**Hand-over after the customer visit: radio-controlled stunt car**

The customer is a toy brand that has its products made under contract. It wants a four-wheeled electric stunt car for children from eight years up. The selling point is one trick: at a press of a button the car rears up and balances on its rear wheels. It must also spin on the spot and keep driving when it lands on its roof.

What they asked for:

- 100,000 a year, at a middle price. Cost matters, but the trick must work out of the box.
- No larger than 280 mm long, 220 mm wide and 130 mm high. No more than 1.2 kg with cells.
- Top speed 12 km/h.
- 12 V nominal, from ordinary AA alkaline cells (up to 14.5 x 50.5 mm each) that parents change at home.
- Cells reachable only with a tool, and the door's fasteners must stay with the door, as toy safety rules ask.
- At least 5 mm clear of a flat floor, either way up.
- It obeys the brand's existing 2.4 GHz handset at 20 m.
- Use on laminate, tile, short carpet and dry paving. Dust and grit, but no water.
- Children will crash it. Take 150 g for a flat landing. A wheel held by hand or jammed must not break the drive.
- It must read as a real car, with a cabin and dark windows, in white and red. The brand adds its own graphics.

The maker is a contract toy factory with assembly lines, decorating and its own toolroom. Around it are the usual suppliers of plastic, rubber, sheet-metal, turned, die-cast and wire parts, fasteners, motors, circuit boards and packaging.

# The design

**1. What the trick, the spin and the landing ask**

- Speed: 12 km/h is 3.33 m/s. On a 58 mm tyre radius that is 550 rpm.
- Rearing: I expect 1.03 kg, with the centre of mass about 46 mm ahead of the rear axle. Lifting it takes 1.03 x 9.81 x 0.046 = 0.46 N m, or 0.54 N m at the 1.2 kg limit.
- Spinning at friction 0.8: each tyre slides with 2.0 N, of which 1.3 N acts along the wheel. Two tyres at 58 mm need 0.15 N m a side.
- Landing at 150 g: 1.03 x 150 x 9.81 / 4 = 380 N a wheel, and 270 N from 184 g of cells.

**2. Tyres that stand above the roof**

The tyres are 116 mm across. The body lies between a skid 26.6 mm above the floor and a roof at about 107.6 mm, so the car runs on either face with no moving parts for it. The hollow TPE tyres, with walls of 1.8 mm, are the only suspension. Sprung axles would have to work both ways up and would move the gear centres.

**3. One motor for both wheels of a side**

- A steered front axle with one drive motor cannot spin on the spot. Two independent sides can, and need no steering.
- With only the rear wheels driven, the spin would have to drag idle front tyres sideways, and a reversal would brake only two tyres.
- Four motors would put 102 g more at the front axle. That adds 0.102 x 9.81 x 0.136 = 0.14 N m to the lift, from the same cells.

So each side has one motor and five equal gears in a row from axle to axle. They have 34 teeth at module 1. Five is odd, so both wheels turn the same way, and four steps of 34 mm set the wheelbase at 136 mm.

**4. Weight at the tail**

The cells' middle lies 11.5 mm ahead of the rear axle and the motors lie 9 mm behind it. With the cells amidships, rearing would need 0.184 x 9.81 x 0.0565 = 0.10 N m more. The front floor is thinned to 1.4 mm for the same reason.

**5. A ratio between speed and lift**

The motor is a brushed size 370: 15,000 rpm free at 12 V, 30 mN m and 4.2 A at stall. Three stages, 10:30, 12:36 and 12:34, give 25.5:1.

- Free speed is 588 rpm, 7% above what 12 km/h needs. At 35:1 the car would top out at 9.4 km/h.
- From rest the sagging cells give each motor about 2 A: 14.3 mN m x 25.5 x 0.85 = 0.31 N m a side. At 18:1 both sides would give 0.44 N m, too little to lift the car.
- In a reversal the back-EMF helps, up to a 2.7 A limit: 0.42 N m a side, 0.84 N m together.

A steady lift from rest also needs 0.46 / 0.058 = 7.9 N of grip from 10.1 N of weight, which is friction 0.8. So the car first runs backward and then reverses, which adds the momentum of the spinning wheels.

Brass, nylon and acetal alternate along the train, so that no plastic runs on itself. At 0.42 N m a last-stage tooth carries 25 N, about 17 MPa (25 / (5 x 1 x 0.3)); a second-stage tooth carries 14 N, about 20 MPa (14 / (3.9 x 0.6 x 0.3)).

**6. A clutch in every wheel's gear**

A wheel that is stopped dead or struck in a landing would otherwise throw the momentum of motor and car onto the teeth. Each output gear turns on an acetal hub with four sprung noses in its notches. I aim for slip at 0.6 N m, above the 0.42 N m of a reversal. One clutch at the motor would not protect the teeth between two wheels of the same side.

**7. Shafts and wheels that take the blow**

- The half shafts are hardened 23MnB4 steel, 5.8 mm at the journal. The wheel's middle stands 18 mm outside the outer bush: 380 N x 18 mm gives about 360 MPa.
- The bearing bosses stand within 0.2 mm of notches in chassis and shell, so that in a knock the body backs them up.
- Rim and inner rim clamp the tyre. Eighteen keys drive its outer bead, which is pinched by 0.3 mm, so no glue is needed.

**8. Cells behind a door in the belly**

Eight AA cells in series give 12 V. They lie in two layers of four. A single layer of eight would be 120 mm wide, more than the 114 mm body. The 3 mm door hooks into the tail with three tabs and closes with two M3 screws. Washers on the screws keep them in the door. Each contact leaf is ramped both ways so that the inner cells slide past it, and the bay's lips stop the cells in a crash.

**9. Sensing and supply**

Balancing needs pitch and wheel position. The main board carries an inertial sensor, the 2.4 GHz transceiver and two motor bridges. Twenty vanes on each middle gear pass a two-channel light barrier: 80 counts a turn, 4.6 mm of travel each. A resettable fuse guards the cell string, and each motor has its own. Supply, motor and encoder leads reach the main board through plugs, and none crosses a moving joint. The aerial is 31 mm of wire inside the plastic body.

**Making, at 100,000 a year**

- Chassis, shell, door, gear cases, covers and rims: moulded ABS, with draft on their main walls. Windows and louvres open along the mould's pull. The chassis needs one slide for the door's tab windows, each gear case one for the screw holes in its feet, the inner rim two for its bead groove.
- Glazing: moulded smoked PC, one piece for all windows.
- Tyres: moulded TPE, stripped off the core.
- Plastic gears, hubs and bushes: moulded nylon or acetal. The train gears' gates lie in dimples, clear of the running faces.
- Motor pinions: brass, turned and hobbed.
- Half shafts: cold headed, groove rolled, tapped, hardened and blackened.
- Contacts: stamped 0.3 mm spring steel, nickel plated.
- Boards: FR4, etched and reflowed.
- Bought: motors, pins, clips, switch, fuses, sensors, plugs, inserts and screws.

**Assembly and service**

1. Press the pinion onto the motor. Press the inner bushes into the gear case, and screw the motor to it.
2. On the open gear cover, fit outer bushes, pins, shafts, clutches, clips and gears; grease them, close the case with five screws and screw the encoder board on.
3. Fit inserts, contacts, fuse and switch to the chassis, then both drives, then the board and its plugs.
4. Screw the glazing into the shell, and the shell on with four screws from below.
5. Build the wheels and fix each with one M3 screw.
6. Load the cells over the pull ribbon, hook in the door and screw it shut.

A wheel comes off with one screw. A drive comes out as a unit once the shell and board are off.

**Check against the brief**

- Size: met, 252 x 196.4 x 116 mm against 280 x 220 x 130.
- Mass: met by estimate, about 1.0 kg of 1.2.
- 12 km/h: to be tested on fresh cells; missed on sagging ones, and whether the brand means it for fresh cells only is still to be asked. The 7% margin is at a full 12 V, and sagging cells use it up: below 12 / 1.07 = 11.2 V even the free speed is too low. A winding that held 12 km/h down to 1 V a cell would have to be 11.2 / 8 = 1.4 times faster. With about half the resistance it would draw more than 2 A, but at the 2.7 A limit a reversal would give only 0.84 / 1.4 = 0.60 N m. That still lifts the car, but leaves little above the 0.54 N m needed at 1.2 kg, so I put the trick first. If fresh cells fall short, or the brand wants 12 km/h on sagging ones too, the motor needs a faster winding, and the rearing trick must then be tried with it.
- 12 V from AA cells: met, eight cells. The bay takes 14.5 x 50.5 mm: 15 mm a cell, 50.8 mm between its lips.
- Tool access and captive screws: met, two M3 screws, each with a 5.5 mm washer behind a 3.4 mm hole.
- Floor clearance: met, 26.6 mm upright and about 8 mm inverted, for 5 asked.
- Rearing and balancing: to be tested. On fresh cells the torque suffices: 0.84 N m, falling to 0.62 as the motors stop, against 0.46. The floor grip needed, tired cells and the balance control are still open; if laminate, tile, carpet or paving grips too little, the tyres need a softer TPE.
- Spin: met on torque for short spins, 0.31 against 0.15 N m. That is above the 0.1 N m a side rated for steady running, so long spins are to be tested; if the motors overheat, the processor must cut them short.
- 20 m range: to be tested. The brand must first give its handset's protocol, which the transceiver has to match.
- Landing at 150 g: to be tested. The shafts and door hold by calculation when four wheels share the blow: 360 MPa against 640 for class 8.8 steel, and 34 MPa against about 40 for ABS. On one wheel alone the shaft would see 1.4 GPa and bend unless the tyre softens it; if it bends, its journal must be thicker.
- Jammed wheel: to be tested for one wheel, missed by calculation for both of a side at once. A held wheel stalls its motor at up to 0.42 N m, as one motor alone can draw its full 2.7 A. That is below the clutch's slip, so the motor's fuse has to protect it. In a blow the clutch slips; with tolerances and damp I expect anywhere from 0.45 to 0.9 N m, and the low end is barely above a reversal. If both wheels of a side stop dead, the second stage bears both clutches: 20 x 1.2 / 0.42 = 57 MPa, above the 45 or so at which moist nylon yields. It needs wider teeth or a stronger plastic, and the clutch a narrower spread.
- Dust: to be tested. There are only lapped seams and grease, and the vents are open; if grit gets in, they need gauze.
- Looks: met in form and colour.
- Price: not costed.

design.py (build123d, millimetres) builds the pieces and their assembly, and ends with product, the parts list, where each made piece names the folder of its shop programs. Its other words: bodies: what moves as one, the first standing still; joins: how the copies of a body hold; joints: a tree, each at 0 in the pose drawn; holds_by: the pair that keeps a setting, or hand, or load; stops: copies that meet at the end of a range; couples: gears, screws, belts and cables; rolls: how it runs on the floor; rocks: how it rocks; cables: drawn only; order: each copy with the way it comes from, and how far; show: about six seconds of the product at work; along: threaded on before the wire is fixed; in_place: wound, tied or threaded where it sits; yearly: how many are made in a year; spec: the ratings, loads, sizes and flows of such a product; turn: leaves its place by turning; drives: what moves each axis; balances: it walks, flies, swims or balances. Part 1 of 2:

FILE: design.py
"""Self-balancing RC stunt car: a motor and a gear train for both wheels of each side, eight AA cells. The nose points to -x."""
import functools
import math

from build123d import *


# ---- Axles
WHEELBASE = 136
TRACK = 158
AXLE_Z = 58  # also the tyre's radius over its lugs
REAR_X, FRONT_X = WHEELBASE / 2, -WHEELBASE / 2
WALL = 2
DRAFT = 0.6  # on ribs, bosses and bores

# ---- Tapping screws: thread, length, head, head's height; and their holes
BIG_SCREW, BIG_PILOT, BIG_CLEAR, BIG_BOSS = (2.9, 9.5, 5.5, 2.4), 2.3, 3.2, 5.8
MOUNTING_SCREW, PILOT_DEPTH = (2.9, 13, 5.5, 2.4), 12.5
SMALL_SCREW, SMALL_PILOT, SMALL_CLEAR, SMALL_BOSS = (2.2, 6.5, 4.2, 1.8), 1.7, 2.5, 4.6
ENCODER_SCREW = (2.2, 9.5, 4.2, 1.8)
M3_CLEAR = 3.4

# ---- Wheel: z runs outward from the middle of the tyre
RIM_R, RING_R, SEAT_R, RIM_FACE = 41, 36.3, 38.3, 18
FLANGE_Z = RIM_FACE - WALL
RIM_SPLIT = 6.5  # where the rim and the inner rim meet
DISC_R = 27.5
HUB_BORE, HUB_MOUTH, HUB_R = 16, 10.5, 13
DISH_Z, DISH_SLOPE = 4.6, 0.2  # the cone behind blades and struts: height on the axis, rise for each mm of radius
BLADES = 6
BLADE = [(0.3, 37.2), (1.2, 11.3), (3.6, 8.1), (9.5, 7.2), (13.4, 11.5), (5.1, 36.9)]
BLADE_Z, BLADE_SLOPE = 11, 0.16  # the blade's face, likewise
BLADE_RIDGE, BLADE_FACET, BLADE_BEVEL = [(6.5, 11.1), (3.3, 30.4)], 1.6, 0.5
BLADE_POCKET = [(2.5, 32.5), (3.1, 12.3), (4.8, 10.4), (8.8, 9.7), (11.1, 12.2), (4.5, 32.5)]
STRUT_ANGLE, STRUT_FORK, STRUT_SPREAD, STRUT_BASE, STRUT_TOP, STRUT_H = 48.5, 27.4, 57, 3.6, 1.9, 2.8
RIM_BOSS_AT, RIM_PEG = (6.6, 16), 2.4
SPOKE = [(1.9, 26), (7.6, 26), (4.6, 37), (1.2, 37)]  # behind each blade
CROWN_R, SHOULDER_R, SIDEWALL_R, TYRE_HALF = 56.8, 47.4, 43.3, 18
BLOCKS, BLOCK_H, BLOCK_TURN = 20, 1.2, 13
BLOCK = [(55.9, 0), (50, 2), (47.2, 2.3), (47.2, 12.3), (50, 12.4), (55.9, 6.2)]  # radius, angle
LUGS, LUG_ARC, LUG_TURN = 10, 32.5, 17
LUG_W = 13
BEAD_GRIP, BEAD_W, BEAD_PINCH = 0.85, 2.6, 0.3  # each bead is stretched 2% over its seat, and pinched between flange and shoulder
KEYS, KEY_W, KEY_R = 18, 2.4, 39.8  # they drive the tyre by notches in its outer bead
BARREL_WALL, BEAD_RIB_R, SLEEVE_R, SLEEVE_PLAY = 1.3, 40.2, 40, 0.3

# ---- Half shaft and its bushes: distances from the car's middle plane
SHAFT_END, HEX_FROM, HEX_TO, HEAD_FROM, HEAD_TO = 32.7, 42, 50.9, 61.2, 66.2
JOURNAL, TAIL_JOURNAL, RUN_PLAY = 6, 5, 0.2
SHAFT_HEX, HEAD_HEX, HEX_PLAY = 5, 10, 0.1
TAP_DEPTH, DRILL_DEPTH, SHAFT_EDGE, HEX_LEAD = 4.25, 5, 0.5, 1
CLIP_GROOVE, GROOVE_W, CLIP_D, CLIP_T, CLIP_AT = 4, 0.8, 9, 0.7, 38.9  # DIN 6799 4
OUTER_BUSH, OUTER_SEAT = (JOURNAL, 9, 6, 13, 2), 59  # bore, outside, length in the seat, flange, flange's thickness
INNER_BUSH = (TAIL_JOURNAL, 8, 5, 10, 1)
BEARING_BOSS, INNER_BOSS = 13, 11.4
PRESS = 0.04  # on the diameters of bushes, pins and the clutch's hexagon; each is also trapped at both ends
HUB_FLOOR = HEAD_TO - TRACK / 2  # the shaft's head bears here, in the wheel's z
WASHER_T = 0.5  # ISO 7089 M3

# ---- Body shell: in the car's coordinates
SEAM_Z, LAP_H, LAP_PLAY, SIDE_DRAFT = 50, 1.6, 0.1, 2
BODY_HALF = 57
PLAN = [(-115, 24), (-91, BODY_HALF), (96, BODY_HALF), (104, 36)]  # right half, at the seam
PLAN_R, SHOULDER_FILLET = 18, 10
FENDER_Y, FENDER_FALL = 44, 3
DECK = [(-121, 58, 57), (-102, 70.5, 72.5), (-82, 79.5, 84), (-62, 86, 90.5), (-40, 89.5, 92), (-15, 91, 92.5),
        (10, 92, 93.5), (35, 94.5, 97), (58, 96, 100), (78, 94.5, 98.5), (95, 86, 89), (110, 70, 70)]  # x, height in the middle, height of the fender
CABIN_BASE = 80
CABIN = [(-66, 33, 83.5), (-46, 42, 93.5), (-24, 48, 100.5), (0, 50, 105), (24, 50, 106.5), (48, 47, 105), (70, 42, 99.5), (88, 33, 89)]  # x, half width, top
CABIN_SECTION = [(1, 0), (0.92, 0.36), (0.76, 0.67), (0.55, 0.86), (0.28, 0.97)]  # shares of half width and height
ROOF_PANEL, ROOF_RISE, ROOF_RAMP = [(1.5, 19), (52, 15)], 1.1, (6.5, 8)  # the ramp at its front: where it ends, and its slope
WINDSCREEN = [(-45, 15), (-37, 28), (-22, 27), (-0.5, 22)]
SIDE_WINDOW = [(-27, 35.5), (-26, 38), (-12, 40.5), (4, 42), (20, 41.5), (28, 39), (24, 33), (15, 30.5), (3, 31), (-12, 33)]
HANDLE_X, HANDLE_L, HANDLE_Y, HANDLE_Z = 6, 11.5, 50, 88.5
HEADLAMP, LAMP_DEPTH = [(-105, 19), (-96, 36), (-87, 40), (-96, 22)], 0.9
BONNET_VENT = [(-84, 6), (-70, 8), (-66, 20), (-76, 17)]
LOUVRES, LOUVRE_PITCH, LOUVRE_X, LOUVRE_W, LOUVRE_HALF = 4, 5, 55, 2.6, 16  # they let the motors' heat out behind the roof
FLUTE_X, FLUTE_W, FLUTE_Z = -41, 5, 72
SADDLE_W, SADDLE_PLAY = 24, 0.1  # in a knock the bearing bosses lean on chassis and shell
TOWERS = [(-84, 30, 67), (93.6, 41, 76)]  # x, y and top of the screw towers
TOWER_BORE, TOWER_WALL, TOWER_PILOT_L = 6.4, 1.5, 10.5
GLAZING_T, GLAZING_GAP, GLAZING_X, GLAZING_Z = 1.4, 0.2, (-49, 31), 87.7
PANE_SUNK = 0.4
ROOF_BOSSES, ROOF_BOSS_Z = (8, 23), 97.5

# ---- Chassis: in the car's coordinates
BELLY_Z, BAND_Z, SILL_Z = 31, 33.2, 36.5
FLOOR_Z = BELLY_Z + WALL
BAND_INSET, BELLY_INSET = 2, 3
TUB_FRONT, TUB_REAR, TAIL_RAKE = -99, 87, 9
TAIL_LIP_X, TAIL_LIP_HALF, TAIL_LIP_THIN = 97, 35, 0.3
BAND_RIBS, BAND_RIB_PITCH, BAND_RIB_W, BAND_RIB_Z = 6, 20, 2.5, 34.2
BAND_PAD_L, BAND_PAD_H = 6.4, 0.6
SLIT_X, SLIT_H = (7.7, 28), 0.6
DOME_X, DOME_D, DOME_Z = -5, 14, 26.6  # a skid
PLINTH_X, PLINTH_HALF, PLINTH_Z = (-16, 12), 14, 30  # the door lies level with it
VENTS, VENT_PITCH, VENT_X, VENT_Y, VENT_W, VENT_L = 5, 4.5, 10, 43, 2.2, 14  # air inlets
SIDE_FACET = [(-2, 49.3), (52, 41), (92, 41), (92, 30), (-2, 30)]  # x, z
THIN_FLOOR, THIN_FLOOR_Z, RIB_T = (-94, -20, -45, 45), 32.4, 1.6  # the floor is thinner in front, to lighten the nose

# ---- Cell bay, for AA cells to IEC LR6: they lie lengthwise, against the tail
CELL_D, CELL_L, CELL_PITCH = 14.3, 50.3, 15
BAY_X, BAY_HALF, BAY_END, BAY_WALL = 56.5, 2 * CELL_PITCH, 25.4, 1.5  # its middle; from there to its sides, and to the lips that stop the cells
LOW_CELL_Z = FLOOR_Z + CELL_PITCH / 2
MID_CELL_Z, TOP_CELL_Z, BAY_TOP = LOW_CELL_Z + CELL_PITCH / 2, LOW_CELL_Z + CELL_PITCH, FLOOR_Z + 2 * CELL_PITCH
BAY_ROOF = BAY_TOP + BAY_WALL
COLUMNS = [(1.5 - k) * CELL_PITCH for k in range(4)]
CELL_RIB_X, CELL_RIB_H, CELL_SEAT = 19, 3.6, 14.6
DOOR_X, DOOR_HALF, DOOR_PLAY = (15, 85), 31.3, 0.2
DOOR_RIBS, DOOR_RIB_T, DOOR_RIB_H = (-CELL_PITCH, 0, CELL_PITCH), 1.7, 4.8  # between the cells; each leads to a tab
TAB_W, TAB_L, TAB_T = 8, 4, 2
DOOR_SCREWS, DOOR_SCREW_Z, CUP_D, CUP_TOP = [(20.5, -CELL_PITCH), (20.5, CELL_PITCH)], 32.6, 9.2, 39
INSERT_D, INSERT_L = 4, 4  # heat-set insert M3
KEEPER_D, KEEPER_T, KEEPER_FLOOR = 5.5, 0.5, 34.4  # the washer has room down to this floor, to back out with its screw
RIBBON_W, RIBBON_T, RIBBON_GLUED, RIBBON_TAIL = 12, 0.15, 12, 13

# ---- Contacts: x runs up the bay's end wall from its mid-height
CONTACT_X, CONTACT_T, CONTACT_R, SLOT_PLAY = 28.4, 0.3, 0.15, 0.05  # CONTACT_X: from the bay's middle to their backs
LEAF_W, LEAF_TIP_W, LEAF_SLIT, BAR_W = 3.8, 2.2, 0.6, 2.4
LEAF_REACH, LEAF_R, LEAF_TIP, LEAF_RAMP = 7.3, 1.2, 4.2, 32  # from root to crest; radius of the bends; length and slope of the lead-in
LEAF_FREE = 6  # degrees that a leaf stands further without its cell: 0.75 mm and 7 N
LANE_BACK_W, LANE_W = 8.4, 3  # of a leaf's lane: at the wall, and between the lips
LINK_PLATE = (5.5, -11, 0, 11, [(0, 1), (0, -1)])  # half width; x of its foot, its bar and its top; y and way of each leaf
CROSS_LINK = (13.75, -11, 0, BAR_W / 2, [(-CELL_PITCH / 2, -1), (CELL_PITCH / 2, -1)])
TERMINAL_PLATE = (5.5, 5, 16, 16 + BAR_W / 2, [(0, -1)])
BARBS, BARB_L, BARB_BITE = (6.4, 2.4), 1.6, 0.25  # how far below the plate's top they hook into the slot's drafted ends
TAG_W, TAG_END, TAG_HOLE, TAG_HOLE_X = 3.4, 24, 1.2, 22.2
FENCE_X, FENCE_T, FENCE_TOP = (26.7, 31.6), 1.3, 72.5  # it parts the tags from each other

# ---- Drive: x and y about the rear axle as seen from the left, z from the car's middle plane
STAGES = [(0.5, 10, 30, 0.3), (0.6, 12, 36, 0.3), (1, 12, 34, 0.3)]  # module, pinion's teeth, wheel's teeth, profile shift
STAGE_ANGLES = [-8, 15, 129]  # from each wheel's centre toward its pinion's
STAGE_Z = [(38.1, 41.1), (41.4, 45.3), (45.7, 50.7)]  # faces of each wheel
TRAIN_AT = [(-k * WHEELBASE / 4, 0) for k in range(5)]  # five gears like the last wheel: output, idler, encoder gear, idler, output
FRONT_TURN = -2 * 360 / STAGES[2][2]
BACKLASH, PRESSURE_ANGLE, WEB = 0.1, 20, 1.5  # the backlash in modules, on each gear
PINION_Z, PINION_L, PINION_GRIP = 38, 5, 0.02
PIN_D, PIN_L, PIN_PLAY, PIN_Z, PIN_BOSS = 2.5, 14, 0.1, (36, 38.8), 5.5  # PIN_Z: where each gear's pin starts
GEAR_HUB, HUB_Z, END_PLAY = 5.2, [(37.9, 45.5), (42.9, 50.9)], 0.2  # ends of the hubs of first and second gear
POST_D, IDLER_HUB = 5.6, 8.6
DIMPLE_D, DIMPLE_Z = 2, 50.3  # and its floor, on which the gate of each of the train's gears lies
CLUTCH_HUB, CLUTCH_END = 9.4, CLIP_AT + CLIP_T + 0.1
CLUTCH_R, NOTCHES, NOTCH_R, NOTCH_W, NOTCH_SLOPE = 12.8, 12, 13.65, 4.8, 35
ARM_R, ARM_T, ARM_GAP, ARM_SPOKE, NOSE_R, NOSE_W = 12.6, 2.5, 1.6, 5, 13.5, 4  # each nose climbs 0.7 out of its notch: greased, the four slip at about 0.6 N m
CASE_BACK, CASE_FLOOR, TRAIN_BACK, TRAIN_FLOOR, CASE_SPLIT, COVER_IN, COVER_OUT = 36, 37.7, 44, 45.3, 47, 51.1, 52.5
TRAIN_R, WELL_R, GEAR_ROOM, LIP_H = 18.8, 5.6, 0.7, 1
FEET, FOOT_Y, FOOT_Z, FOOT_END, FOOT_T, FOOT_W, GUSSET_H = (-34, -122), -12, 37.3, 32.7, 2.5, 11, 8  # FEET and FOOT_Z: x and z of their screws
MOTOR_D, MOTOR_L, MOTOR_PILOT, MOTOR_SHAFT, MOTOR_SHAFT_L, MOTOR_HOLES, MOTOR_TAPPED = 24.4, 30.8, 6.4, 2, 7, 17, 2  # size 370
MOTOR_TURN, MOTOR_PAD = 92, 38.5  # on these pads an M3 x 4 goes 1.5 into the can
MOTOR_TAG_R, MOTOR_TAG_L = 8.5, 3.5
CRADLE_Y, DIVIDER_L, DIVIDER_T, DIVIDER_TOP = 19, 12, 1.2, 88.5  # the divider stands between the two motors' tags
VANES, VANE_R, VANE_T, VANE_Z = 20, 10.2, 1, 45.8  # 80 counts a turn
ENCODER_L, ENCODER_W, ENCODER_T, ENCODER_Y, ENCODER_Z = 16, 24, 1, 8.5, 42.6  # its middle lies ENCODER_Y above its screw; ENCODER_Z is its sensor's side
ENCODER_PEGS, ENCODER_PEG_D = [(-5.8, 6), (5.8, 6)], 2
LEAD_HOLES, LEAD_HOLE_D, CORE_D = [(x, 9.5) for x in (-3, -1, 1, 3)], 0.7, 0.8
SENSOR_L, SENSOR_W, SENSOR_Y = 4, 5.5, VANE_R - ENCODER_Y

# ---- Electrics
BOARD_X, BOARD_Z, BOARD_L, BOARD_W, BOARD_T, BOARD_R = 33, 73.5, 54, 68, 1.6, 2
BOARD_HOLES = [(x, y) for x in (3, 22) for y in (-20, 20)]
SWITCH_X, SWITCH_Y, SWITCH_Z, SWITCH_EARS, SWITCH_LEVER, SWITCH_TRAVEL = -13, 22, 39, 28, 4.5, 5
SWITCH_PLATE, SWITCH_H, SWITCH_PINS = 0.8, 8, (-6, 0, 6)
SOCKETS = {"J1": ("VH", -17, 27, 0), "J2": ("XH", 23, -9, 90), "J3": ("XH", 23, 9, 90),
           "J4": ("PH", 19, -30, 0), "J5": ("PH", 19, 30, 0)}  # JST series, x and y on the board, turn
JST = {"VH": (2, 3.96, 7.9, 8.5, 9.4), "XH": (2, 2.5, 7.4, 5.8, 7), "PH": (4, 2, 9.9, 4.5, 6)}  # ways, pitch, length, width, height
PIN_HOLES, PLUG_PROUD, PLUG_GRIP = {"VH": 1.7, "XH": 1, "PH": 0.75}, 2, 0.04
AERIAL_PAD = (-23, -30)


def polar(radius, angle, about=(0, 0)):
    return about[0] + radius * math.cos(math.radians(angle)), about[1] + radius * math.sin(math.radians(angle))


def lean(height, draft=DRAFT):
    return abs(height) * math.tan(math.radians(draft))


CENTRES = [(0, 0)]  # motor, first gear, second gear, axle
for (module, few, many, _), angle in zip(STAGES[::-1], STAGE_ANGLES[::-1]):
    CENTRES.insert(0, polar(module * (few + many) / 2, angle, CENTRES[0]))
MOTOR_AT, FIRST_AT, SECOND_AT, AXLE_AT = CENTRES
MOTOR_SCREWS = [polar(side * MOTOR_HOLES / 2, MOTOR_TURN, MOTOR_AT) for side in (1, -1)]
MOTOR_X, MOTOR_Z = REAR_X + MOTOR_AT[0], AXLE_Z + MOTOR_AT[1]
AXLES_AT, POSTS_AT, ENCODER_AT = TRAIN_AT[::4], TRAIN_AT[1:4], TRAIN_AT[2]


# ---- Sketches and features that many pieces share

def both(half):
    """A closed outline from its half on +y, which runs toward +x."""
    return [(x, -y) for x, y in half] + half[::-1]


def outline(points, radius=0):
    with BuildSketch() as sketch:
        turning = sum(a[0] * b[1] - a[1] * b[0] for a, b in zip(points, points[1:] + points[:1]))
        Polygon(*(points if turning > 0 else points[::-1]), align=None)
        if radius:
            fillet(sketch.vertices(), radius)
    return sketch.sketch


def oblong(x0, x1, y0, y1, radius=0):
    return outline([(x0, y0), (x1, y0), (x1, y1), (x0, y1)], radius)


def hexagon(across_flats, turn=0):
    return outline([polar(across_flats / math.sqrt(3), turn + 60 * k) for k in range(6)])


def belt(circles, grow=0):
    """The outline of a belt round circles (centre, radius), listed counterclockwise."""
    normals = [math.degrees(math.atan2(b[1] - a[1], b[0] - a[0]) - math.acos((ra - rb) / math.dist(a, b)))
               for (a, ra), (b, rb) in zip(circles, circles[1:] + circles[:1])]
    with BuildSketch() as sketch:
        with BuildLine():
            for k, (centre, radius) in enumerate(circles):
                after, next_radius = circles[(k + 1) % len(circles)]
                CenterArc(centre, radius + grow, normals[k - 1], (normals[k] - normals[k - 1]) % 360)
                Line(polar(radius + grow, normals[k], centre), polar(next_radius + grow, normals[k], after))
        make_face()
    return sketch.sketch


def drafted(sketch, z0, z1, draft=DRAFT, mode=Mode.ADD):
    """Extrudes the sketch from z0 up or down to z1, drawn in by the draft."""
    solid = extrude(sketch, amount=abs(z1 - z0), dir=(0, 0, 1), taper=draft, mode=Mode.PRIVATE)
    add((solid if z1 > z0 else solid.mirror(Plane.XY)).moved(Pos(0, 0, z0)), mode=mode)


def post(at, diameter, root, tip, draft=DRAFT, mode=Mode.ADD):
    """A boss, or a cored hole, along z: it has the diameter at its tip and is wider at its root."""
    plane = Plane((*at, root), z_dir=(0, 0, tip - root))
    if draft:
        add(Solid.make_cone(diameter / 2 + lean(tip - root, draft), diameter / 2, abs(tip - root), plane), mode=mode)
    else:
        add(Solid.make_cylinder(diameter / 2, abs(tip - root), plane), mode=mode)


def hole(at, diameter, z0, z1):
    post(at, diameter, z0, z1, 0, Mode.SUBTRACT)


def turned(points, mode=Mode.ADD, arc=360):
    """Revolves a profile of (radius, z) about z."""
    revolve(Plane.XZ * outline(points), Axis.Z, arc, mode=mode)


def across(sketch, y0, y1, mode=Mode.ADD):
    """Extrudes a side view (x, z) from y0 to y1."""
    extrude(Plane.XZ.offset(-y0) * sketch, amount=abs(y1 - y0), dir=(0, y1 - y0, 0), mode=mode)


def facing_up(a, b, c):
    normal = (Vector(b) - Vector(a)).cross(Vector(c) - Vector(a))
    return Plane(a, z_dir=normal if normal.Z > 0 else -normal)


# ---- Wheel

def dish(radius):
    return DISH_Z + DISH_SLOPE * radius


def on_blade(x, y, below=0):
    return x, y, BLADE_Z + BLADE_SLOPE * y - below


def blade_face(below=0):
    return facing_up(on_blade(0, 0, below), on_blade(1, 0, below), on_blade(0, 1, below))


def blade():
    """One swept blade: a long facet on its leading edge, a short one toward the hub, and bevelled edges round its root."""
    root, tip = (on_blade(*point) for point in BLADE_RIDGE)
    with BuildPart() as facet:
        drafted(oblong(-2, 10, 5, 36), 5, 20, 0)
        split(bisect_by=facing_up(root, tip, on_blade(*BLADE[1], BLADE_FACET)), keep=Keep.TOP)
        split(bisect_by=facing_up(tip, on_blade(0, tip[1] + 3), on_blade(0, tip[1], BLADE_FACET)), keep=Keep.TOP)
    with BuildPart() as solid:
        drafted(outline(BLADE), dish(0), RIM_FACE, 1.5)
        split(bisect_by=blade_face(), keep=Keep.BOTTOM)
        split(bisect_by=facing_up(root, on_blade(BLADE[3][0] + 1, BLADE[3][1] + 1), on_blade(*BLADE[2], BLADE_FACET)), keep=Keep.BOTTOM)
        add(facet.part, mode=Mode.SUBTRACT)
        sides = [face for face in solid.faces() if abs(face.normal_at().Z) < 0.1 and face.center().Y < HUB_R]
        chamfer([edge for face in sides for edge in face.edges() if edge.bounding_box().min.Z > BLADE_Z - BLADE_FACET], BLADE_BEVEL)
    return solid.part


def strut():
    """One Y strut along x, with sloping sides."""
    def fork(width, lift):
        half, spread = width / 2, math.radians(STRUT_SPREAD)
        end = polar(14.2, STRUT_SPREAD, (STRUT_FORK, 0))
        side = [(HUB_R - 1, half), (STRUT_FORK - half * math.tan(spread / 2), half), polar(half, STRUT_SPREAD + 90, end), polar(half, STRUT_SPREAD - 90, end)]
        points = [(x, -y) for x, y in side] + [(STRUT_FORK + half / math.sin(spread), 0)] + side[::-1]
        return Face(Wire.make_polygon([(x, y, dish(x) + lift) for x, y in points]))

    with BuildPart() as solid:
        loft([fork(STRUT_BASE, -0.2), fork(STRUT_TOP, STRUT_H)], ruled=True)
    return solid.part


def rim_bosses(first):
    """Three of the six places behind the blades: screws from 0, pegs from 1."""
    radius, angle = math.hypot(*RIM_BOSS_AT), math.degrees(math.atan2(RIM_BOSS_AT[1], RIM_BOSS_AT[0]))
    return [polar(radius, angle + 360 * k / BLADES) for k in range(first, BLADES, 2)]


def blade_pocket():
    """Cores a blade out from behind."""
    with BuildPart() as pocket:
        drafted(outline(BLADE_POCKET), RIM_SPLIT - 1, RIM_FACE - 4, 1.5)
        split(bisect_by=blade_face(WALL + 0.3), keep=Keep.BOTTOM)
    return pocket.part


def make_rim():
    one_blade, one_strut, pocket = blade(), strut(), blade_pocket()
    bore, seat, socket_end = HUB_BORE / 2, HUB_FLOOR + WALL, HEAD_FROM + 0.5 - TRACK / 2
    with BuildPart() as rim:
        with PolarLocations(0, BLADES):
            add(one_blade)
        with PolarLocations(0, BLADES, STRUT_ANGLE):
            add(one_strut)
        turned([(0, dish(0)), (RING_R + 1, dish(RING_R + 1)), (RING_R + 1, RIM_FACE), (RIM_R, RIM_FACE), (RIM_R, 0), (0, 0)], Mode.SUBTRACT)
        # ring, flange and the outer bead's seat
        turned([(RING_R, dish(RING_R)), (RING_R + 0.15, RIM_FACE - 0.5), (RING_R + 0.7, RIM_FACE), (RIM_R - 0.5, RIM_FACE), (RIM_R - 0.05, RIM_FACE - 0.5),
                (RIM_R, FLANGE_Z), (SEAT_R, FLANGE_Z), (SEAT_R - 0.1, RIM_SPLIT), (RING_R + 0.1, RIM_SPLIT)])
        with PolarLocations(0, KEYS):
            drafted(oblong(SEAT_R - 0.5, KEY_R, -KEY_W / 2, KEY_W / 2), FLANGE_Z, FLANGE_Z - BEAD_W + BEAD_PINCH + 0.2, 3)
        # hub with its deep recess
        turned([(0, seat), (bore - 0.7, seat), (bore, HUB_MOUTH - 0.3), (bore + 0.3, HUB_MOUTH), (bore + 1, HUB_MOUTH), (HUB_R - 0.3, dish(HUB_R) + 1.6),
                (HUB_R, dish(HUB_R)), (bore + 1.8, dish(bore + 1.8)), (bore + 1.1, HUB_FLOOR), (bore - 0.3, HUB_FLOOR), (bore - 0.4, socket_end), (0, socket_end)])
        drafted(hexagon(HEAD_HEX + HEX_PLAY + 0.05), socket_end, HUB_FLOOR, mode=Mode.SUBTRACT)  # takes the shaft's 10 mm hexagon
        turned([(0, socket_end), (HEAD_HEX / 2 + 1.2, socket_end), (0, socket_end + 3)], Mode.SUBTRACT)  # lead-in
        hole((0, 0), M3_CLEAR, HUB_FLOOR, seat)
        with PolarLocations(0, BLADES):
            add(pocket, mode=Mode.SUBTRACT)
        for at in rim_bosses(0):
            post(at, SMALL_BOSS, BLADE_Z + 1, RIM_SPLIT)
            hole(at, SMALL_PILOT, RIM_SPLIT, BLADE_Z + 0.8)
        for at in rim_bosses(1):
            post(at, RIM_PEG + 1, BLADE_Z + 1, RIM_SPLIT)
            post(at, RIM_PEG - 0.3, RIM_SPLIT, RIM_SPLIT - WALL, 4)
    return rim.part


def make_inner_rim():
    """Its sleeve slides over the rim and pinches the outer bead; the inner bead lies in a groove between rib and flange."""
    back, pinch, bore = RIM_SPLIT - WALL, FLANGE_Z - BEAD_W + BEAD_PINCH, SEAT_R - BARREL_WALL
    sleeve = [(SEAT_R + SLEEVE_PLAY, RIM_SPLIT), (SEAT_R + SLEEVE_PLAY + 0.1, pinch), (SLEEVE_R - 0.3, pinch), (SLEEVE_R, pinch - 0.6), (SLEEVE_R, RIM_SPLIT - 0.5), (SEAT_R, back - 0.5)]
    rib = [(SEAT_R, 2.2 - pinch), (BEAD_RIB_R, 0.9 - pinch), (BEAD_RIB_R, 0.1 - pinch), (SEAT_R, -pinch)]
    with BuildPart() as rim:
        turned([(RING_R - 0.1, back), (RING_R, RIM_SPLIT), *sleeve, *rib, (SEAT_R, -FLANGE_Z), (RIM_R, -FLANGE_Z - 0.1),
                (RIM_R - 0.05, 0.5 - RIM_FACE), (RIM_R - 0.5, -RIM_FACE), (bore, -RIM_FACE), (bore - 0.25, back - 1)])
        post((0, 0), 2 * DISC_R, back, RIM_SPLIT, 2)
        with PolarLocations(0, BLADES):
            drafted(outline(SPOKE), back, RIM_SPLIT, 2)
        post((0, 0), HUB_BORE + 3.8, RIM_SPLIT, back, 5, Mode.SUBTRACT)  # centred by the hub
        for at in rim_bosses(0) + rim_bosses(1):
            hole(at, SMALL_CLEAR, back, RIM_SPLIT)
    return rim.part


def shoulder(grow):
    """Points on the tyre's outside from the sidewall's rim to the crown, moved out by grow."""
    return [(SHOULDER_R + 1.2, TYRE_HALF + grow), (CROWN_R - 3.6 + 0.55 * grow, TYRE_HALF - 1.8 + 0.83 * grow), (CROWN_R - 0.5 + grow, TYRE_HALF - 7.5 + 0.15 * grow)]


def make_tyre():
    bead, side = SEAT_R - BEAD_GRIP, TYRE_HALF - 0.8
    with BuildSketch(Plane.XZ) as section:
        with BuildLine():
            outer, inner = shoulder(0), shoulder(-WALL + 0.2)
            Polyline(inner[0], (SHOULDER_R, side - 1.6), (SIDEWALL_R + 0.8, side - 1.8), (SIDEWALL_R, FLANGE_Z - BEAD_W + 0.1), (bead, FLANGE_Z - BEAD_W), (bead, FLANGE_Z),
                     (SIDEWALL_R - 0.4, FLANGE_Z), (SIDEWALL_R, side), (SIDEWALL_R + 2, side), (SIDEWALL_R + 2.3, side - 0.25), (SIDEWALL_R + 2.6, side), (SHOULDER_R, side), outer[0])
            for points, crown in ((outer, CROWN_R), (inner, CROWN_R - WALL + 0.2)):
                ThreePointArc(*points)
                TangentArc((crown, 0), points[-1], tangent=(0, 1))
            Line((CROWN_R, 0), (CROWN_R - WALL + 0.2, 0))
        make_face()
    with BuildPart() as block:
        with BuildSketch(Plane.XZ):
            with BuildLine():
                top = shoulder(BLOCK_H)
                arc = ThreePointArc(*top)
                Polyline(top[0], (SHOULDER_R - 0.1, side - 0.4), *shoulder(-0.9), top[-1])
            make_face()
        revolve(axis=Axis.Z, revolution_arc=360 / BLOCKS)
        drafted(outline([polar(radius, angle + 1) for radius, angle in BLOCK]), 0, TYRE_HALF + 2, 0, Mode.INTERSECT)
    with BuildPart() as tyre:
        revolve(section.sketch, Axis.Z)
        with PolarLocations(0, BLOCKS, BLOCK_TURN - 1):
            add(block.part)
        with PolarLocations(0, KEYS):  # in both beads, so that the tyre fits either way round
            drafted(oblong(bead - 1, KEY_R + 0.1, -KEY_W / 2, KEY_W / 2), FLANGE_Z - BEAD_W, FLANGE_Z, 0, Mode.SUBTRACT)
        mirror(about=Plane.XY)
        with PolarLocations(0, LUGS, LUG_TURN):
            add(revolve(Plane.XZ * outline(both([(CROWN_R - 0.8, LUG_W / 2 + 0.5), (AXLE_Z, LUG_W / 2)])), Axis.Z, LUG_ARC, mode=Mode.PRIVATE))
    return tyre.part


# ---- Body

@functools.cache
def plan(inset=0):
    """The body's outline at the seam, set in."""
    with BuildSketch() as sketch:
        add(outline(both(PLAN), PLAN_R))
        if inset:
            offset(amount=-inset)
    return sketch.sketch


def steep(rows, column):
    """For each row, by how much a wall on that slope is higher than it is thick."""
    pairs = [(rows[max(k - 1, 0)], rows[min(k + 1, len(rows) - 1)]) for k in range(len(rows))]
    return [math.hypot(1, (b[column] - a[column]) / (b[0] - a[0])) for a, b in pairs]


def arch(x, half, base):
    """A section at x: a curve through (y, z), mirrored about the middle, over a flat base."""
    points = [Vector(x, -y, z) for y, z in half] + [Vector(x, y, z) for y, z in half[-2::-1]]
    first, last = points[0], points[-1]
    corners = [last, Vector(x, last.Y, base), Vector(x, first.Y, base), first]
    return Face(Wire([Edge.make_spline(points, parameters=list(range(len(points)))), *(Edge.make_line(a, b) for a, b in zip(corners, corners[1:]))]))


@functools.cache
def deck(inset=0):
    """All that lies under bonnet, fenders and tail."""
    with BuildPart() as solid:
        loft([arch(x, [(y, z - inset * slope) for y, z in ((1.5 * FENDER_Y, fender - FENDER_FALL), (FENDER_Y, fender), (FENDER_Y / 2, (3 * middle + fender) / 4), (0, middle))], 0)
              for (x, middle, fender), slope in zip(DECK, steep(DECK, 2))])
    return solid.part


@functools.cache
def hull(inset=0):
    """The shell without its cabin. It runs on below the seam."""
    top, below = deck(inset), 20
    with BuildPart() as solid:
        drafted(plan(inset - lean(below, SIDE_DRAFT)), SEAM_Z - below, 2 * AXLE_Z, SIDE_DRAFT)
        add(top, mode=Mode.INTERSECT)
        fillet(solid.faces().filter_by(GeomType.BSPLINE).sort_by(SortBy.AREA)[-1].edges(), SHOULDER_FILLET - inset)
    return solid.part


@functools.cache
def cabin(inset=0):
    sections = []
    for (x, half, top), slope in zip(CABIN, steep(CABIN, 2)):
        wide, high = half - 1.2 * inset, top - CABIN_BASE - inset * slope
        sections.append(arch(x, [(wide * u, CABIN_BASE + high * v) for u, v in CABIN_SECTION + [(0, 1)]], CABIN_BASE - 1))
    with BuildPart() as solid:
        loft(sections)
    return solid.part


def mirrored(points):
    return [points, [(x, -y) for x, y in points]]


def saddle(play):
    """Side view of the chassis's tongue under an axle, which fills the shell's notch."""
    half = SADDLE_W / 2 + play
    return outline([(-half - 0.5, SEAM_Z - 1), (half + 0.5, SEAM_Z - 1), (half, AXLE_Z + play), (-half, AXLE_Z + play)])


def bearing_notch():
    with BuildSketch() as sketch:
        with Locations((0, AXLE_Z)):
            Circle(BEARING_BOSS / 2 + SADDLE_PLAY)
    return sketch.sketch


@functools.cache
def shell_outside():
    """The shell as a solid, with its roof panel and recesses."""
    body, top, panel_top, lamp_floor = hull(), cabin(), cabin(-ROOF_RISE), deck(LAMP_DEPTH)
    with BuildPart() as panel:
        drafted(outline(both(ROOF_PANEL), 4), CABIN_BASE + 15, 2 * AXLE_Z, 3)
        add(panel_top, mode=Mode.INTERSECT)
        add(panel_top.rotate(Axis((ROOF_RAMP[0], 0, CABIN[4][2]), (0, -1, 0)), ROOF_RAMP[1]), mode=Mode.INTERSECT)
    with BuildPart() as lamps:
        for points in mirrored(HEADLAMP) + mirrored(BONNET_VENT):
            drafted(outline(points, 1.5), CABIN_BASE + 10, SEAM_Z + 10, 1)
        add(lamp_floor, mode=Mode.SUBTRACT)
    with BuildPart() as solid:
        add([body, top, panel.part])
        add(lamps.part, mode=Mode.SUBTRACT)
        for side in (1, -1):
            drafted(oblong(HANDLE_X - HANDLE_L / 2 - 1, HANDLE_X + HANDLE_L / 2 + 1, side * (HANDLE_Y - 1), side * (BODY_HALF + 6), 2.5), HANDLE_Z + 7, HANDLE_Z, 10, Mode.SUBTRACT)
            wall = BODY_HALF - lean(FLUTE_Z - SEAM_Z, SIDE_DRAFT)
            flute = [(FLUTE_X, side * (wall - 1.7)), (FLUTE_X + 3 * FLUTE_W, side * (wall + 1)), (FLUTE_X - 1.5, side * (wall + 1))]
            drafted(outline(flute), FLUTE_Z + 22, FLUTE_Z, SIDE_DRAFT, Mode.SUBTRACT)  # crease behind the front fender
    return solid.part


@functools.cache
def shell_room():
    """The room under the shell, less the dents behind the door handles."""
    body, top = hull(WALL), cabin(WALL)
    with BuildPart() as solid:
        add([body, top])
        for side in (1, -1):
            drafted(oblong(HANDLE_X - HANDLE_L / 2 - 2, HANDLE_X + HANDLE_L / 2 + 2, side * (HANDLE_Y - WALL), side * BODY_HALF, 2), HANDLE_Z + 7, HANDLE_Z - WALL, 6, Mode.SUBTRACT)
    return solid.part


def window_outlines(inset=0):
    sketches = [outline(both(WINDSCREEN), 3)] + [outline(points, 1.2) for points in mirrored(SIDE_WINDOW)]
    return [offset(sketch, -inset, mode=Mode.PRIVATE) for sketch in sketches] if inset else sketches


@functools.cache
def windows():
    """The shell's openings: windows and louvres."""
    sketches = window_outlines()
    with BuildPart() as solid:
        for sketch in sketches:
            drafted(sketch, CABIN_BASE + 26, GLAZING_Z - 2, 1)
        for k in range(LOUVRES):
            x, half = LOUVRE_X + k * LOUVRE_PITCH, LOUVRE_HALF - 1.5 * k
            drafted(oblong(x, x + LOUVRE_W, -half, half, 1), CABIN_BASE + 26, CABIN_BASE + 12, 1)
    return solid.part


def panes(sketches, inset):
    """What stands up into the shell's windows, to a surface so far under the cabin's."""
    top = cabin(inset)
    with BuildPart() as solid:
        for sketch in sketches:
            drafted(sketch, GLAZING_Z + 0.5, CABIN_BASE + 26, 1)
        add(top, mode=Mode.INTERSECT)
    return solid.part


@functools.cache
def shell_bosses():
    """Screw bosses under the deck and the roof."""
    under_deck, under_roof = hull(WALL / 2), cabin(WALL / 2)
    with BuildPart() as roof:
        for x in ROOF_BOSSES:
            post((x, 0), SMALL_BOSS, 2 * AXLE_Z, ROOF_BOSS_Z)
            hole((x, 0), SMALL_PILOT, ROOF_BOSS_Z, ROOF_BOSS_Z + SMALL_SCREW[1] - GLAZING_T + 0.6)
        add(under_roof, mode=Mode.INTERSECT)
    with BuildPart() as solid:
        for x, y, z in TOWERS:
            for side in (1, -1):
                post((x, side * y), BIG_BOSS, 2 * AXLE_Z, z)
                post((x, side * y), BIG_PILOT - 0.2, z, z + TOWER_PILOT_L, mode=Mode.SUBTRACT)
        add(under_deck, mode=Mode.INTERSECT)
        add(roof.part)
    return solid.part


@functools.cache
def shell_reliefs():
    """What the seam takes out of the shell's rim: the rebate of the lap and the notches over the axles."""
    notch, tongue = bearing_notch(), saddle(LAP_PLAY)
    with BuildPart() as solid:
        drafted(plan(WALL / 2 - LAP_PLAY), SEAM_Z - 1, SEAM_Z + LAP_H + LAP_PLAY, SIDE_DRAFT)
        for x in (FRONT_X, REAR_X):
            for side in (1, -1):
                for sketch in (notch, tongue):
                    across(Pos(x, 0) * sketch, side * (BODY_HALF - 4), side * (BODY_HALF + 2))
    return solid.part


def make_body_shell():
    outside, room, openings, bosses, reliefs = shell_outside(), shell_room(), windows(), shell_bosses(), shell_reliefs()
    with BuildPart() as shell:
        add(outside)
        split(bisect_by=Plane.XY.offset(SEAM_Z), keep=Keep.TOP)
        add([room, openings, reliefs], mode=Mode.SUBTRACT)
        add(bosses)
    return shell.part


def glazing_bounds():
    with BuildPart() as solid:
        drafted(oblong(*GLAZING_X, -BODY_HALF, BODY_HALF), GLAZING_Z, 2 * AXLE_Z, 3)
    return solid.part


@functools.cache
def glazing_outside():
    """The glazing as a solid, with a cup for each roof boss."""
    top, raised = cabin(WALL + GLAZING_GAP), panes(window_outlines(0.4), PANE_SUNK)
    with BuildPart() as solid:
        add([top, raised])
        add(glazing_bounds(), mode=Mode.INTERSECT)
        for x in ROOF_BOSSES:
            post((x, 0), SMALL_BOSS + 0.3, 2 * AXLE_Z, ROOF_BOSS_Z, 3, Mode.SUBTRACT)
            hole((x, 0), SMALL_CLEAR, ROOF_BOSS_Z - GLAZING_T, ROOF_BOSS_Z)
    return solid.part


@functools.cache
def glazing_room():
    top, raised = cabin(WALL + GLAZING_GAP + GLAZING_T), panes(window_outlines(0.4 + GLAZING_T)[:1], PANE_SUNK + GLAZING_T + 0.2)
    with BuildPart() as solid:
        add([top, raised])
        drafted(oblong(GLAZING_X[0] + 4, GLAZING_X[1] + 3, -BODY_HALF, BODY_HALF), GLAZING_Z - 2, 2 * AXLE_Z, 3, Mode.INTERSECT)
        for x in ROOF_BOSSES:
            post((x, 0), SMALL_BOSS + 2 * GLAZING_T, 2 * AXLE_Z, ROOF_BOSS_Z - GLAZING_T, 3, Mode.SUBTRACT)
    return solid.part


def make_glazing():
    outside, room = glazing_outside(), glazing_room()
    with BuildPart() as glazing:
        add(outside)
        add(room, mode=Mode.SUBTRACT)
    return glazing.part


def tub_side(inset):
    """Side view of the tub under the flat undersides of nose and tail."""
    ledge, far = SEAM_Z - WALL + inset, 130
    return outline([(-far, 2 * AXLE_Z), (-far, ledge + 0.5), (TUB_FRONT - 1 + inset, ledge), (TUB_FRONT + 1 + inset, BELLY_Z + inset), (TUB_REAR - 0.2 - inset, BELLY_Z + inset),
                    (TUB_REAR - inset, SILL_Z + inset / 3), (TUB_REAR + TAIL_RAKE - inset, ledge), (far, ledge + 0.6), (far, 2 * AXLE_Z)])


@functools.cache
def tub_room(inset):
    with BuildPart() as solid:
        drafted(plan(inset - lean(LAP_H + 1, 1)), SEAM_Z + LAP_H + 1, SILL_Z + inset, 1)
        drafted(plan(inset + lean(SEAM_Z - SILL_Z - inset, 1) + 0.3), SILL_Z + inset, BELLY_Z + inset, 35)
        across(tub_side(inset), -2 * BODY_HALF, 2 * BODY_HALF, Mode.INTERSECT)
    return solid.part


def bay_outline(grow):
    return oblong(BAY_X - CONTACT_X - grow, BAY_X + CONTACT_X + grow, -BAY_HALF - grow, BAY_HALF + grow, grow)


def door_outline(grow=0):
    return oblong(DOOR_X[0] - grow, DOOR_X[1] + grow, -DOOR_HALF - grow, DOOR_HALF + grow, 1 + grow)


def plinth_outline(grow=0):
    return oblong(PLINTH_X[0] - grow, PLINTH_X[1] + grow, -PLINTH_HALF - grow, PLINTH_HALF + grow, 5 + grow)


def dome(inset=0):
    """The skid under the plinth, or its hollow."""
    radius, top = DOME_D / 2 - inset, PLINTH_Z + inset
    with BuildSketch(Plane.XZ) as section:
        with BuildLine():
            TangentArc((0, DOME_Z + inset), (radius, top - inset / 2), tangent=(1, 0))
            Polyline((radius, top - inset / 2), (radius + 0.2, top + 0.5), (0, top + 0.5), (0, DOME_Z + inset))
        make_face()
    return Pos(DOME_X, 0) * revolve(section.sketch, Axis.Z, mode=Mode.PRIVATE)


def wall_from_middle(z):
    """How far the contacts' backs lie from the bay's middle at a height: the end walls have draft."""
    return CONTACT_X - (z - MID_CELL_Z) * math.tan(math.radians(DRAFT))


def wall_slot(end, y, half, top):
    """Cuts a plate's slot into an end wall of the bay, behind the lips, from its mouth up to top."""
    open_by, back = lean(top - FLOOR_Z), wall_from_middle(FLOOR_Z)
    front = wall_from_middle(top) - CONTACT_T - SLOT_PLAY - open_by
    drafted(oblong(BAY_X + end * front, BAY_X + end * back, y - half - open_by, y + half + open_by), FLOOR_Z, top, mode=Mode.SUBTRACT)


def leaf_lane(end, y):
    """Cuts a leaf's lane through the lips. It narrows to less than a cell's plus cap, so that in a crash the lips stop either end of the cell and spare the leaf."""
    open_by = lean(BAY_TOP - FLOOR_Z)
    side = [(BAY_END - 1, LANE_W / 2), (BAY_END + 0.5, LANE_W / 2), (wall_from_middle(FLOOR_Z), LANE_BACK_W / 2)]
    drafted(outline([(BAY_X + end * x, y + half) for x, half in both([(x, half + open_by) for x, half in side])]), FLOOR_Z, BAY_TOP, mode=Mode.SUBTRACT)


def cell_ribs(root, cell_z, half):
    """Two ribs with a cradle for each cell of a layer."""
    with BuildPart() as ribs:
        for x in (BAY_X - CELL_RIB_X, BAY_X + CELL_RIB_X):
            drafted(oblong(x - 0.7, x + 0.7, -half, half), root, root + math.copysign(CELL_RIB_H, cell_z - root), 2)
        with Locations(*[(BAY_X, y, cell_z) for y in COLUMNS]):
            Cylinder(CELL_SEAT / 2, 2 * CONTACT_X, rotation=(0, 90, 0), mode=Mode.SUBTRACT)
    return ribs.part


# The contact plates: shape, end of the bay, y
PLATES = ([(LINK_PLATE, 1, y) for y in COLUMNS] + [(CROSS_LINK, -1, side * CELL_PITCH) for side in (1, -1)] + [(TERMINAL_PLATE, -1, y) for y in COLUMNS])
TERMINAL_TOP = MID_CELL_Z + TERMINAL_PLATE[3]
DRIVE_POSTS, DRIVE_POST_TOP = [(REAR_X + x, side * FOOT_Z) for x in FEET for side in (1, -1)], AXLE_Z + FOOT_Y
SWITCH_SCREWS = [(SWITCH_X, SWITCH_Y + side * SWITCH_EARS / 2) for side in (1, -1)]


def terminal_cap(grow):
    """The ridge on the bay's roof in which the terminals' slots end."""
    return oblong(BAY_X - CONTACT_X - grow, BAY_X - CONTACT_X + 1 + grow, -BAY_HALF + 1.5 - grow, BAY_HALF - 1.5 + grow)

def make_chassis():
    room, notch, tongue, mouth = tub_room(WALL), bearing_notch(), saddle(0), lean(BAY_TOP - FLOOR_Z)
    ribs, skid, skid_hollow = cell_ribs(BAY_TOP, TOP_CELL_Z, BAY_HALF + 0.5), dome(), dome(WALL)
    with BuildPart() as chassis:
        # tub: side, set-back band with its ribs, pad and slits, belly with its plinth and skid, and the lip at the tail
        drafted(plan(), SEAM_Z, SILL_Z, 1)
        drafted(plan(BAND_INSET), SILL_Z, BAND_Z, 2)
        for end in (1, -1):
            drafted(oblong(end * SLIT_X[0], end * SLIT_X[1], -BODY_HALF, BODY_HALF), BAND_Z, BAND_Z + SLIT_H, 0, Mode.SUBTRACT)
        drafted(plan(BELLY_INSET - lean(SLIT_H, 25)), BAND_Z + SLIT_H, BELLY_Z, 25)
        with GridLocations(BAND_RIB_PITCH, 0, BAND_RIBS, 1):
            drafted(oblong(-BAND_RIB_W / 2, BAND_RIB_W / 2, 0.8 - BODY_HALF, BODY_HALF - 0.8), SILL_Z, BAND_RIB_Z, 4)
        pad = BODY_HALF - BAND_INSET + BAND_PAD_H
        drafted(oblong(-BAND_PAD_L / 2, BAND_PAD_L / 2, -pad, pad), SILL_Z, BAND_RIB_Z, 4)
        across(tub_side(0), -2 * BODY_HALF, 2 * BODY_HALF, Mode.INTERSECT)
        drafted(plinth_outline(), BELLY_Z, PLINTH_Z, 30)
        add(skid)
        with BuildSketch(Plane.XY.offset(BELLY_Z)):
            add(outline(both([(TUB_REAR - 1.5, TAIL_LIP_HALF), (TAIL_LIP_X, TAIL_LIP_HALF - 3)]), 1))
        extrude(amount=WALL)
        across(outline([(TUB_REAR, FLOOR_Z), (TAIL_LIP_X + 1, FLOOR_Z - TAIL_LIP_THIN), (TAIL_LIP_X + 1, FLOOR_Z + 1)]), -BODY_HALF, BODY_HALF, Mode.SUBTRACT)
        with BuildPart(mode=Mode.SUBTRACT):
            extrude(Location((0, 0.6 - BODY_HALF, SEAM_Z), (91, 0, 0)) * Pos(0, -SEAM_Z) * outline(SIDE_FACET), 2)
            mirror(about=Plane.XZ)
        drafted(plan(WALL / 2 + LAP_PLAY), SEAM_Z - 0.5, SEAM_Z + LAP_H, SIDE_DRAFT)  # lap
        add([room, skid_hollow], mode=Mode.SUBTRACT)
        drafted(plinth_outline(-0.5), FLOOR_Z, PLINTH_Z + WALL, 30, Mode.SUBTRACT)
        drafted(oblong(*THIN_FLOOR, 12), FLOOR_Z, THIN_FLOOR_Z, 60, Mode.SUBTRACT)
        # tongues under the axles
        for x in (FRONT_X, REAR_X):
            for side in (1, -1):
                with BuildPart() as support:
                    drafted(oblong(x - SADDLE_W, x + SADDLE_W, side * (BODY_HALF - WALL - 0.1), side * (BODY_HALF - 0.1)), SEAM_Z - 0.5, AXLE_Z, 1)
                    across(Pos(x, 0) * tongue, 0, side * 2 * BODY_HALF, Mode.INTERSECT)
                across(Pos(x, 0) * notch, side * (BODY_HALF - 4), side * (BODY_HALF + 2), Mode.SUBTRACT)
        # cell bay with the seat of its door and the towers for the shell's screws
        with BuildPart():
            drafted(bay_outline(BAY_WALL + mouth), FLOOR_Z, BAY_ROOF)
            drafted(door_outline(WALL + 0.5), FLOOR_Z, FLOOR_Z + WALL, 2)
            for x, y, top in TOWERS:
                for side in (1, -1):
                    post((x, side * y), TOWER_BORE + 2 * TOWER_WALL, THIN_FLOOR_Z, top)
            across(tub_side(0.3), -BODY_HALF, BODY_HALF, Mode.INTERSECT)
        for x, y, top in TOWERS:
            for side in (1, -1):
                post((x, side * y), TOWER_BORE, BELLY_Z, top - WALL, mode=Mode.SUBTRACT)
                hole((x, side * y), BIG_CLEAR, top - WALL, top)
        for at in DOOR_SCREWS:
            post(at, CUP_D + 2 * WALL - 0.4, FLOOR_Z, CUP_TOP + BAY_WALL)
            post(at, 2 * INSERT_D + 0.4, FLOOR_Z, CUP_TOP + INSERT_L + WALL)
            post(at, CUP_D + 2 * DOOR_PLAY + 0.2, FLOOR_Z, CUP_TOP, 3, Mode.SUBTRACT)
            hole(at, INSERT_D, CUP_TOP, CUP_TOP + INSERT_L)
            hole(at, M3_CLEAR, CUP_TOP, CUP_TOP + INSERT_L + WALL)
        # on its roof: the terminals' ridge and fence, the motors' cradles and their divider
        drafted(terminal_cap(BAY_WALL - 0.3), BAY_ROOF, TERMINAL_TOP + BAY_WALL)
        drafted(oblong(FENCE_X[1] - FENCE_T - 0.1, FENCE_X[1], -BAY_HALF, BAY_HALF), BAY_ROOF, FENCE_TOP)
        for y in (-CELL_PITCH, CELL_PITCH):
            drafted(oblong(FENCE_X[0], FENCE_X[1] - 0.5, y - FENCE_T / 2, y + FENCE_T / 2), BAY_ROOF, FENCE_TOP)
        for y in (-CRADLE_Y, CRADLE_Y):
            with BuildPart():
                drafted(oblong(MOTOR_X - 8, MOTOR_X + 8, y - RIB_T / 2, y + RIB_T / 2), BAY_ROOF, MOTOR_Z - 9)
                with Locations((MOTOR_X, y, MOTOR_Z)):
                    Cylinder(MOTOR_D / 2 + 0.15, 2 * RIB_T, rotation=(90, 0, 0), mode=Mode.SUBTRACT)
        half = DIVIDER_T / 2 + lean(DIVIDER_TOP - BAY_ROOF)
        drafted(oblong(MOTOR_X - DIVIDER_L / 2, MOTOR_X + DIVIDER_L / 2, -half, half), BAY_ROOF, DIVIDER_TOP)
        # posts for the drives, with ribs to the bay and across the car, and a rest under each inner rear bearing
        (rear_x, front_x), half = (REAR_X + x for x in FEET), RIB_T / 2
        drafted(oblong(front_x - half, front_x + half, -FOOT_Z, FOOT_Z), THIN_FLOOR_Z, DRIVE_POST_TOP)
        for side in (1, -1):
            drafted(oblong(rear_x - half, rear_x + half, side * (BAY_HALF + 1), side * FOOT_Z), FLOOR_Z, DRIVE_POST_TOP)
            drafted(oblong(REAR_X - half, REAR_X + half, side * (BAY_HALF + 1), side * (CASE_BACK - 0.5)), FLOOR_Z, AXLE_Z - INNER_BOSS / 2 - SADDLE_PLAY)
        for at in DRIVE_POSTS:
            post(at, BIG_BOSS, THIN_FLOOR_Z, DRIVE_POST_TOP)
            post(at, BIG_PILOT - 0.2, DRIVE_POST_TOP, DRIVE_POST_TOP - PILOT_DEPTH, mode=Mode.SUBTRACT)
        # bosses for board and switch, and the air inlets
        for x, y in BOARD_HOLES:
            post((BOARD_X + x, y), SMALL_BOSS, BAY_ROOF, BOARD_Z)
            post((BOARD_X + x, y), SMALL_PILOT - 0.1, BOARD_Z, BAY_ROOF, mode=Mode.SUBTRACT)
        for at in SWITCH_SCREWS:
            post(at, SMALL_BOSS, FLOOR_Z - 1, SWITCH_Z)
            hole(at, SMALL_PILOT, FLOOR_Z - 0.3, SWITCH_Z)
        slot_x, slot_y = SWITCH_LEVER / 2 + 0.6, (SWITCH_LEVER + SWITCH_TRAVEL) / 2 + 0.6
        drafted(oblong(SWITCH_X - slot_x, SWITCH_X + slot_x, SWITCH_Y - slot_y, SWITCH_Y + slot_y, 0.5), BELLY_Z, FLOOR_Z, 0, Mode.SUBTRACT)
        with Locations((VENT_X, -VENT_Y), (VENT_X, VENT_Y)), GridLocations(VENT_PITCH, 0, VENTS, 1):
            drafted(oblong(-VENT_W / 2, VENT_W / 2, -VENT_L / 2, VENT_L / 2, 1), BELLY_Z, FLOOR_Z, 0, Mode.SUBTRACT)
        # the bay's inside: slots for the contact plates, lanes for their leaves, holes for the tags, cradles, windows for the door's tabs
        drafted(door_outline(DOOR_PLAY + 0.1), BELLY_Z, FLOOR_Z, 3, Mode.SUBTRACT)
        drafted(oblong(BAY_X - BAY_END - mouth, BAY_X + BAY_END + mouth, -BAY_HALF - mouth, BAY_HALF + mouth), FLOOR_Z, BAY_TOP, mode=Mode.SUBTRACT)
        for (half, _, _, top, _), end, y in PLATES:
            wall_slot(end, y, half + SLOT_PLAY, MID_CELL_Z + top)
        for y in COLUMNS:
            for end in (1, -1):
                leaf_lane(end, y)
            back = BAY_X - wall_from_middle(TERMINAL_TOP)
            drafted(oblong(back, back + 1, y - TAG_W / 2 - 0.3, y + TAG_W / 2 + 0.3), BAY_TOP, TERMINAL_TOP + BAY_WALL, 0, Mode.SUBTRACT)
        add(ribs)
        for y in DOOR_RIBS:
            with Locations(Plane((TUB_REAR + 0.1, y, FLOOR_Z), x_dir=(0, 1, 0), z_dir=(-1, 0, 0))):
                drafted(oblong(-TAB_W / 2 - 0.3, TAB_W / 2 + 0.3, -TAB_T - 1, 0), 0, TUB_REAR - BAY_X - BAY_END + 0.5, 0, Mode.SUBTRACT)
    return chassis.part


def make_battery_door():
    """It bears the eight cells in a landing: 270 N, which is 150 g, bends it 1.1 mm at 34 MPa."""
    edge, ribs = DOOR_X[1], cell_ribs(FLOOR_Z, LOW_CELL_Z, BAY_HALF - 5)
    front, rear = BAY_X - BAY_END, BAY_X + BAY_END
    with BuildPart() as door:
        drafted(door_outline(), FLOOR_Z, PLINTH_Z, 3)
        for at in DOOR_SCREWS:  # cups for the screws' heads, and for the washers that keep them captive
            post(at, CUP_D, FLOOR_Z, CUP_TOP, 3)
            post(at, 6.2, PLINTH_Z, DOOR_SCREW_Z, 2, Mode.SUBTRACT)
            hole(at, M3_CLEAR, DOOR_SCREW_Z, CUP_TOP)
            post(at, KEEPER_D + 0.4, CUP_TOP, KEEPER_FLOOR, 1, Mode.SUBTRACT)
        for y in DOOR_RIBS:  # the tabs pass through the tail and lie on its lip
            with BuildPart():
                drafted(oblong(front, rear, y - DOOR_RIB_T / 2, y + DOOR_RIB_T / 2), FLOOR_Z, FLOOR_Z + DOOR_RIB_H, 3)
                across(outline([(front + 0.5, FLOOR_Z), (rear - 0.5, FLOOR_Z), (rear - 0.5, FLOOR_Z + TAB_T), (rear - 5, FLOOR_Z + DOOR_RIB_H), (front + 6, FLOOR_Z + DOOR_RIB_H)]),
                       y - DOOR_RIB_T, y + DOOR_RIB_T, Mode.INTERSECT)
            across(outline([(rear, FLOOR_Z), (edge + TAB_L, FLOOR_Z), (edge + TAB_L - 0.1, FLOOR_Z + TAB_T / 2), (TUB_REAR, FLOOR_Z + TAB_T), (rear + 0.1, FLOOR_Z + TAB_T)]),
                   y - TAB_W / 2, y + TAB_W / 2)
        add(ribs)
    return door.part


# ---- Drive

def teeth(module, count, shift):
    """An involute spur gear's outline, with a tooth on +x."""
    pitch, angle = module * count / 2, math.radians(PRESSURE_ANGLE)
    base, tip, root = pitch * math.cos(angle), pitch + module * (1 + shift), pitch - module * (1.25 - shift)

    def half_angle(radius):
        roll = math.acos(min(base / radius, 1))
        return math.degrees((math.pi / 2 + 2 * shift * math.tan(angle)) / count - BACKLASH * module / (2 * pitch) + math.tan(angle) - angle - math.tan(roll) + roll)

    start, step = max(base, root + 0.3 * module), 360 / count
    radii = [start, (2 * start + tip) / 3, (start + 2 * tip) / 3, tip]
    foot = half_angle(start) + math.degrees(0.15 * module / root)
    with BuildSketch() as sketch:
        with BuildLine():
            for middle in (k * step for k in range(count)):
                for side in (-1, 1):
                    flank = [polar(radius, middle + side * half_angle(radius)) for radius in radii]
                    Line(polar(root, middle + side * foot), flank[0])
                    Spline(*flank)
                RadiusArc(polar(tip, middle - half_angle(tip)), polar(tip, middle + half_angle(tip)), -tip)
                RadiusArc(polar(root, middle + foot), polar(root, middle + step - foot), -root)
        make_face()
    return sketch.sketch


def tip_radius(module, count, shift):
    return module * (count / 2 + 1 + shift)


def wheel_of(stage):
    module, _, many, shift = STAGES[stage]
    return module, many, -shift


def pinion_of(stage):
    module, few, _, shift = STAGES[stage]
    return module, few, shift


def web_recess(stage, hub, face, floor):
    """Cores a gear wheel out between its hub and its rim."""
    rim = tip_radius(*wheel_of(stage)) - 2.25 * STAGES[stage][0] - 1.6
    turned([(hub / 2, face), (hub / 2 + 0.1, floor), (rim - 0.1, floor), (rim, face)], Mode.SUBTRACT)


def make_pinion():
    with BuildPart() as pinion:
        drafted(teeth(*pinion_of(0)), 0, PINION_L, 0)
        hole((0, 0), MOTOR_SHAFT, 0, PINION_L)  # reamed; pressed flush onto the knurl before the motor is fitted, with the shaft's other end on an anvil
        turned([(0, 0), (MOTOR_SHAFT / 2 + 0.2, 0), (0, MOTOR_SHAFT / 2 + 0.2)], Mode.SUBTRACT)  # lead-in
    return pinion.part


def compound_gear(stage):
    """The wheel of one stage, with the pinion of the next outboard of it."""
    (low, high), (inner, outer) = STAGE_Z[stage], HUB_Z[stage]
    with BuildPart() as gear:
        drafted(teeth(*wheel_of(stage)), low, high, 0)
        web_recess(stage, PIN_D - 0.2, low, high - WALL)
        drafted(teeth(*pinion_of(stage + 1)), high, outer - END_PLAY, 0)
        post((0, 0), GEAR_HUB, high - WALL, inner)
        post((0, 0), GEAR_HUB, high, outer, 0)
        hole((0, 0), PIN_D + PIN_PLAY, min(low, inner), outer)
    return gear.part


def make_first_gear():
    return compound_gear(0)


def make_second_gear():
    return compound_gear(1)


WEB_Z = STAGE_Z[2][1] - WEB  # the inboard face of the webs of the train's gears


def dimple_at(bore):
    return bore / 2 + DIMPLE_D, 0


def gate_dimple(bore):
    """Sinks the gate's vestige below the hub's end, which runs on the cover."""
    post(dimple_at(bore), DIMPLE_D, COVER_IN - END_PLAY, DIMPLE_Z, 10, Mode.SUBTRACT)


def train_gear(shift):
    """A gear between the axles, which turns on a post of the cover."""
    (low, high), (module, count, _) = STAGE_Z[2], wheel_of(2)
    with BuildPart() as gear:
        drafted(teeth(module, count, shift), low, high, 0)
        post((0, 0), IDLER_HUB, COVER_IN - END_PLAY, TRAIN_FLOOR + END_PLAY, 0)
        web_recess(2, IDLER_HUB + 0.4, low, WEB_Z)
        hole((0, 0), POST_D + RUN_PLAY, TRAIN_FLOOR, COVER_IN)
        gate_dimple(POST_D)
    return gear.part


def make_idler():
    return train_gear(pinion_of(2)[2])
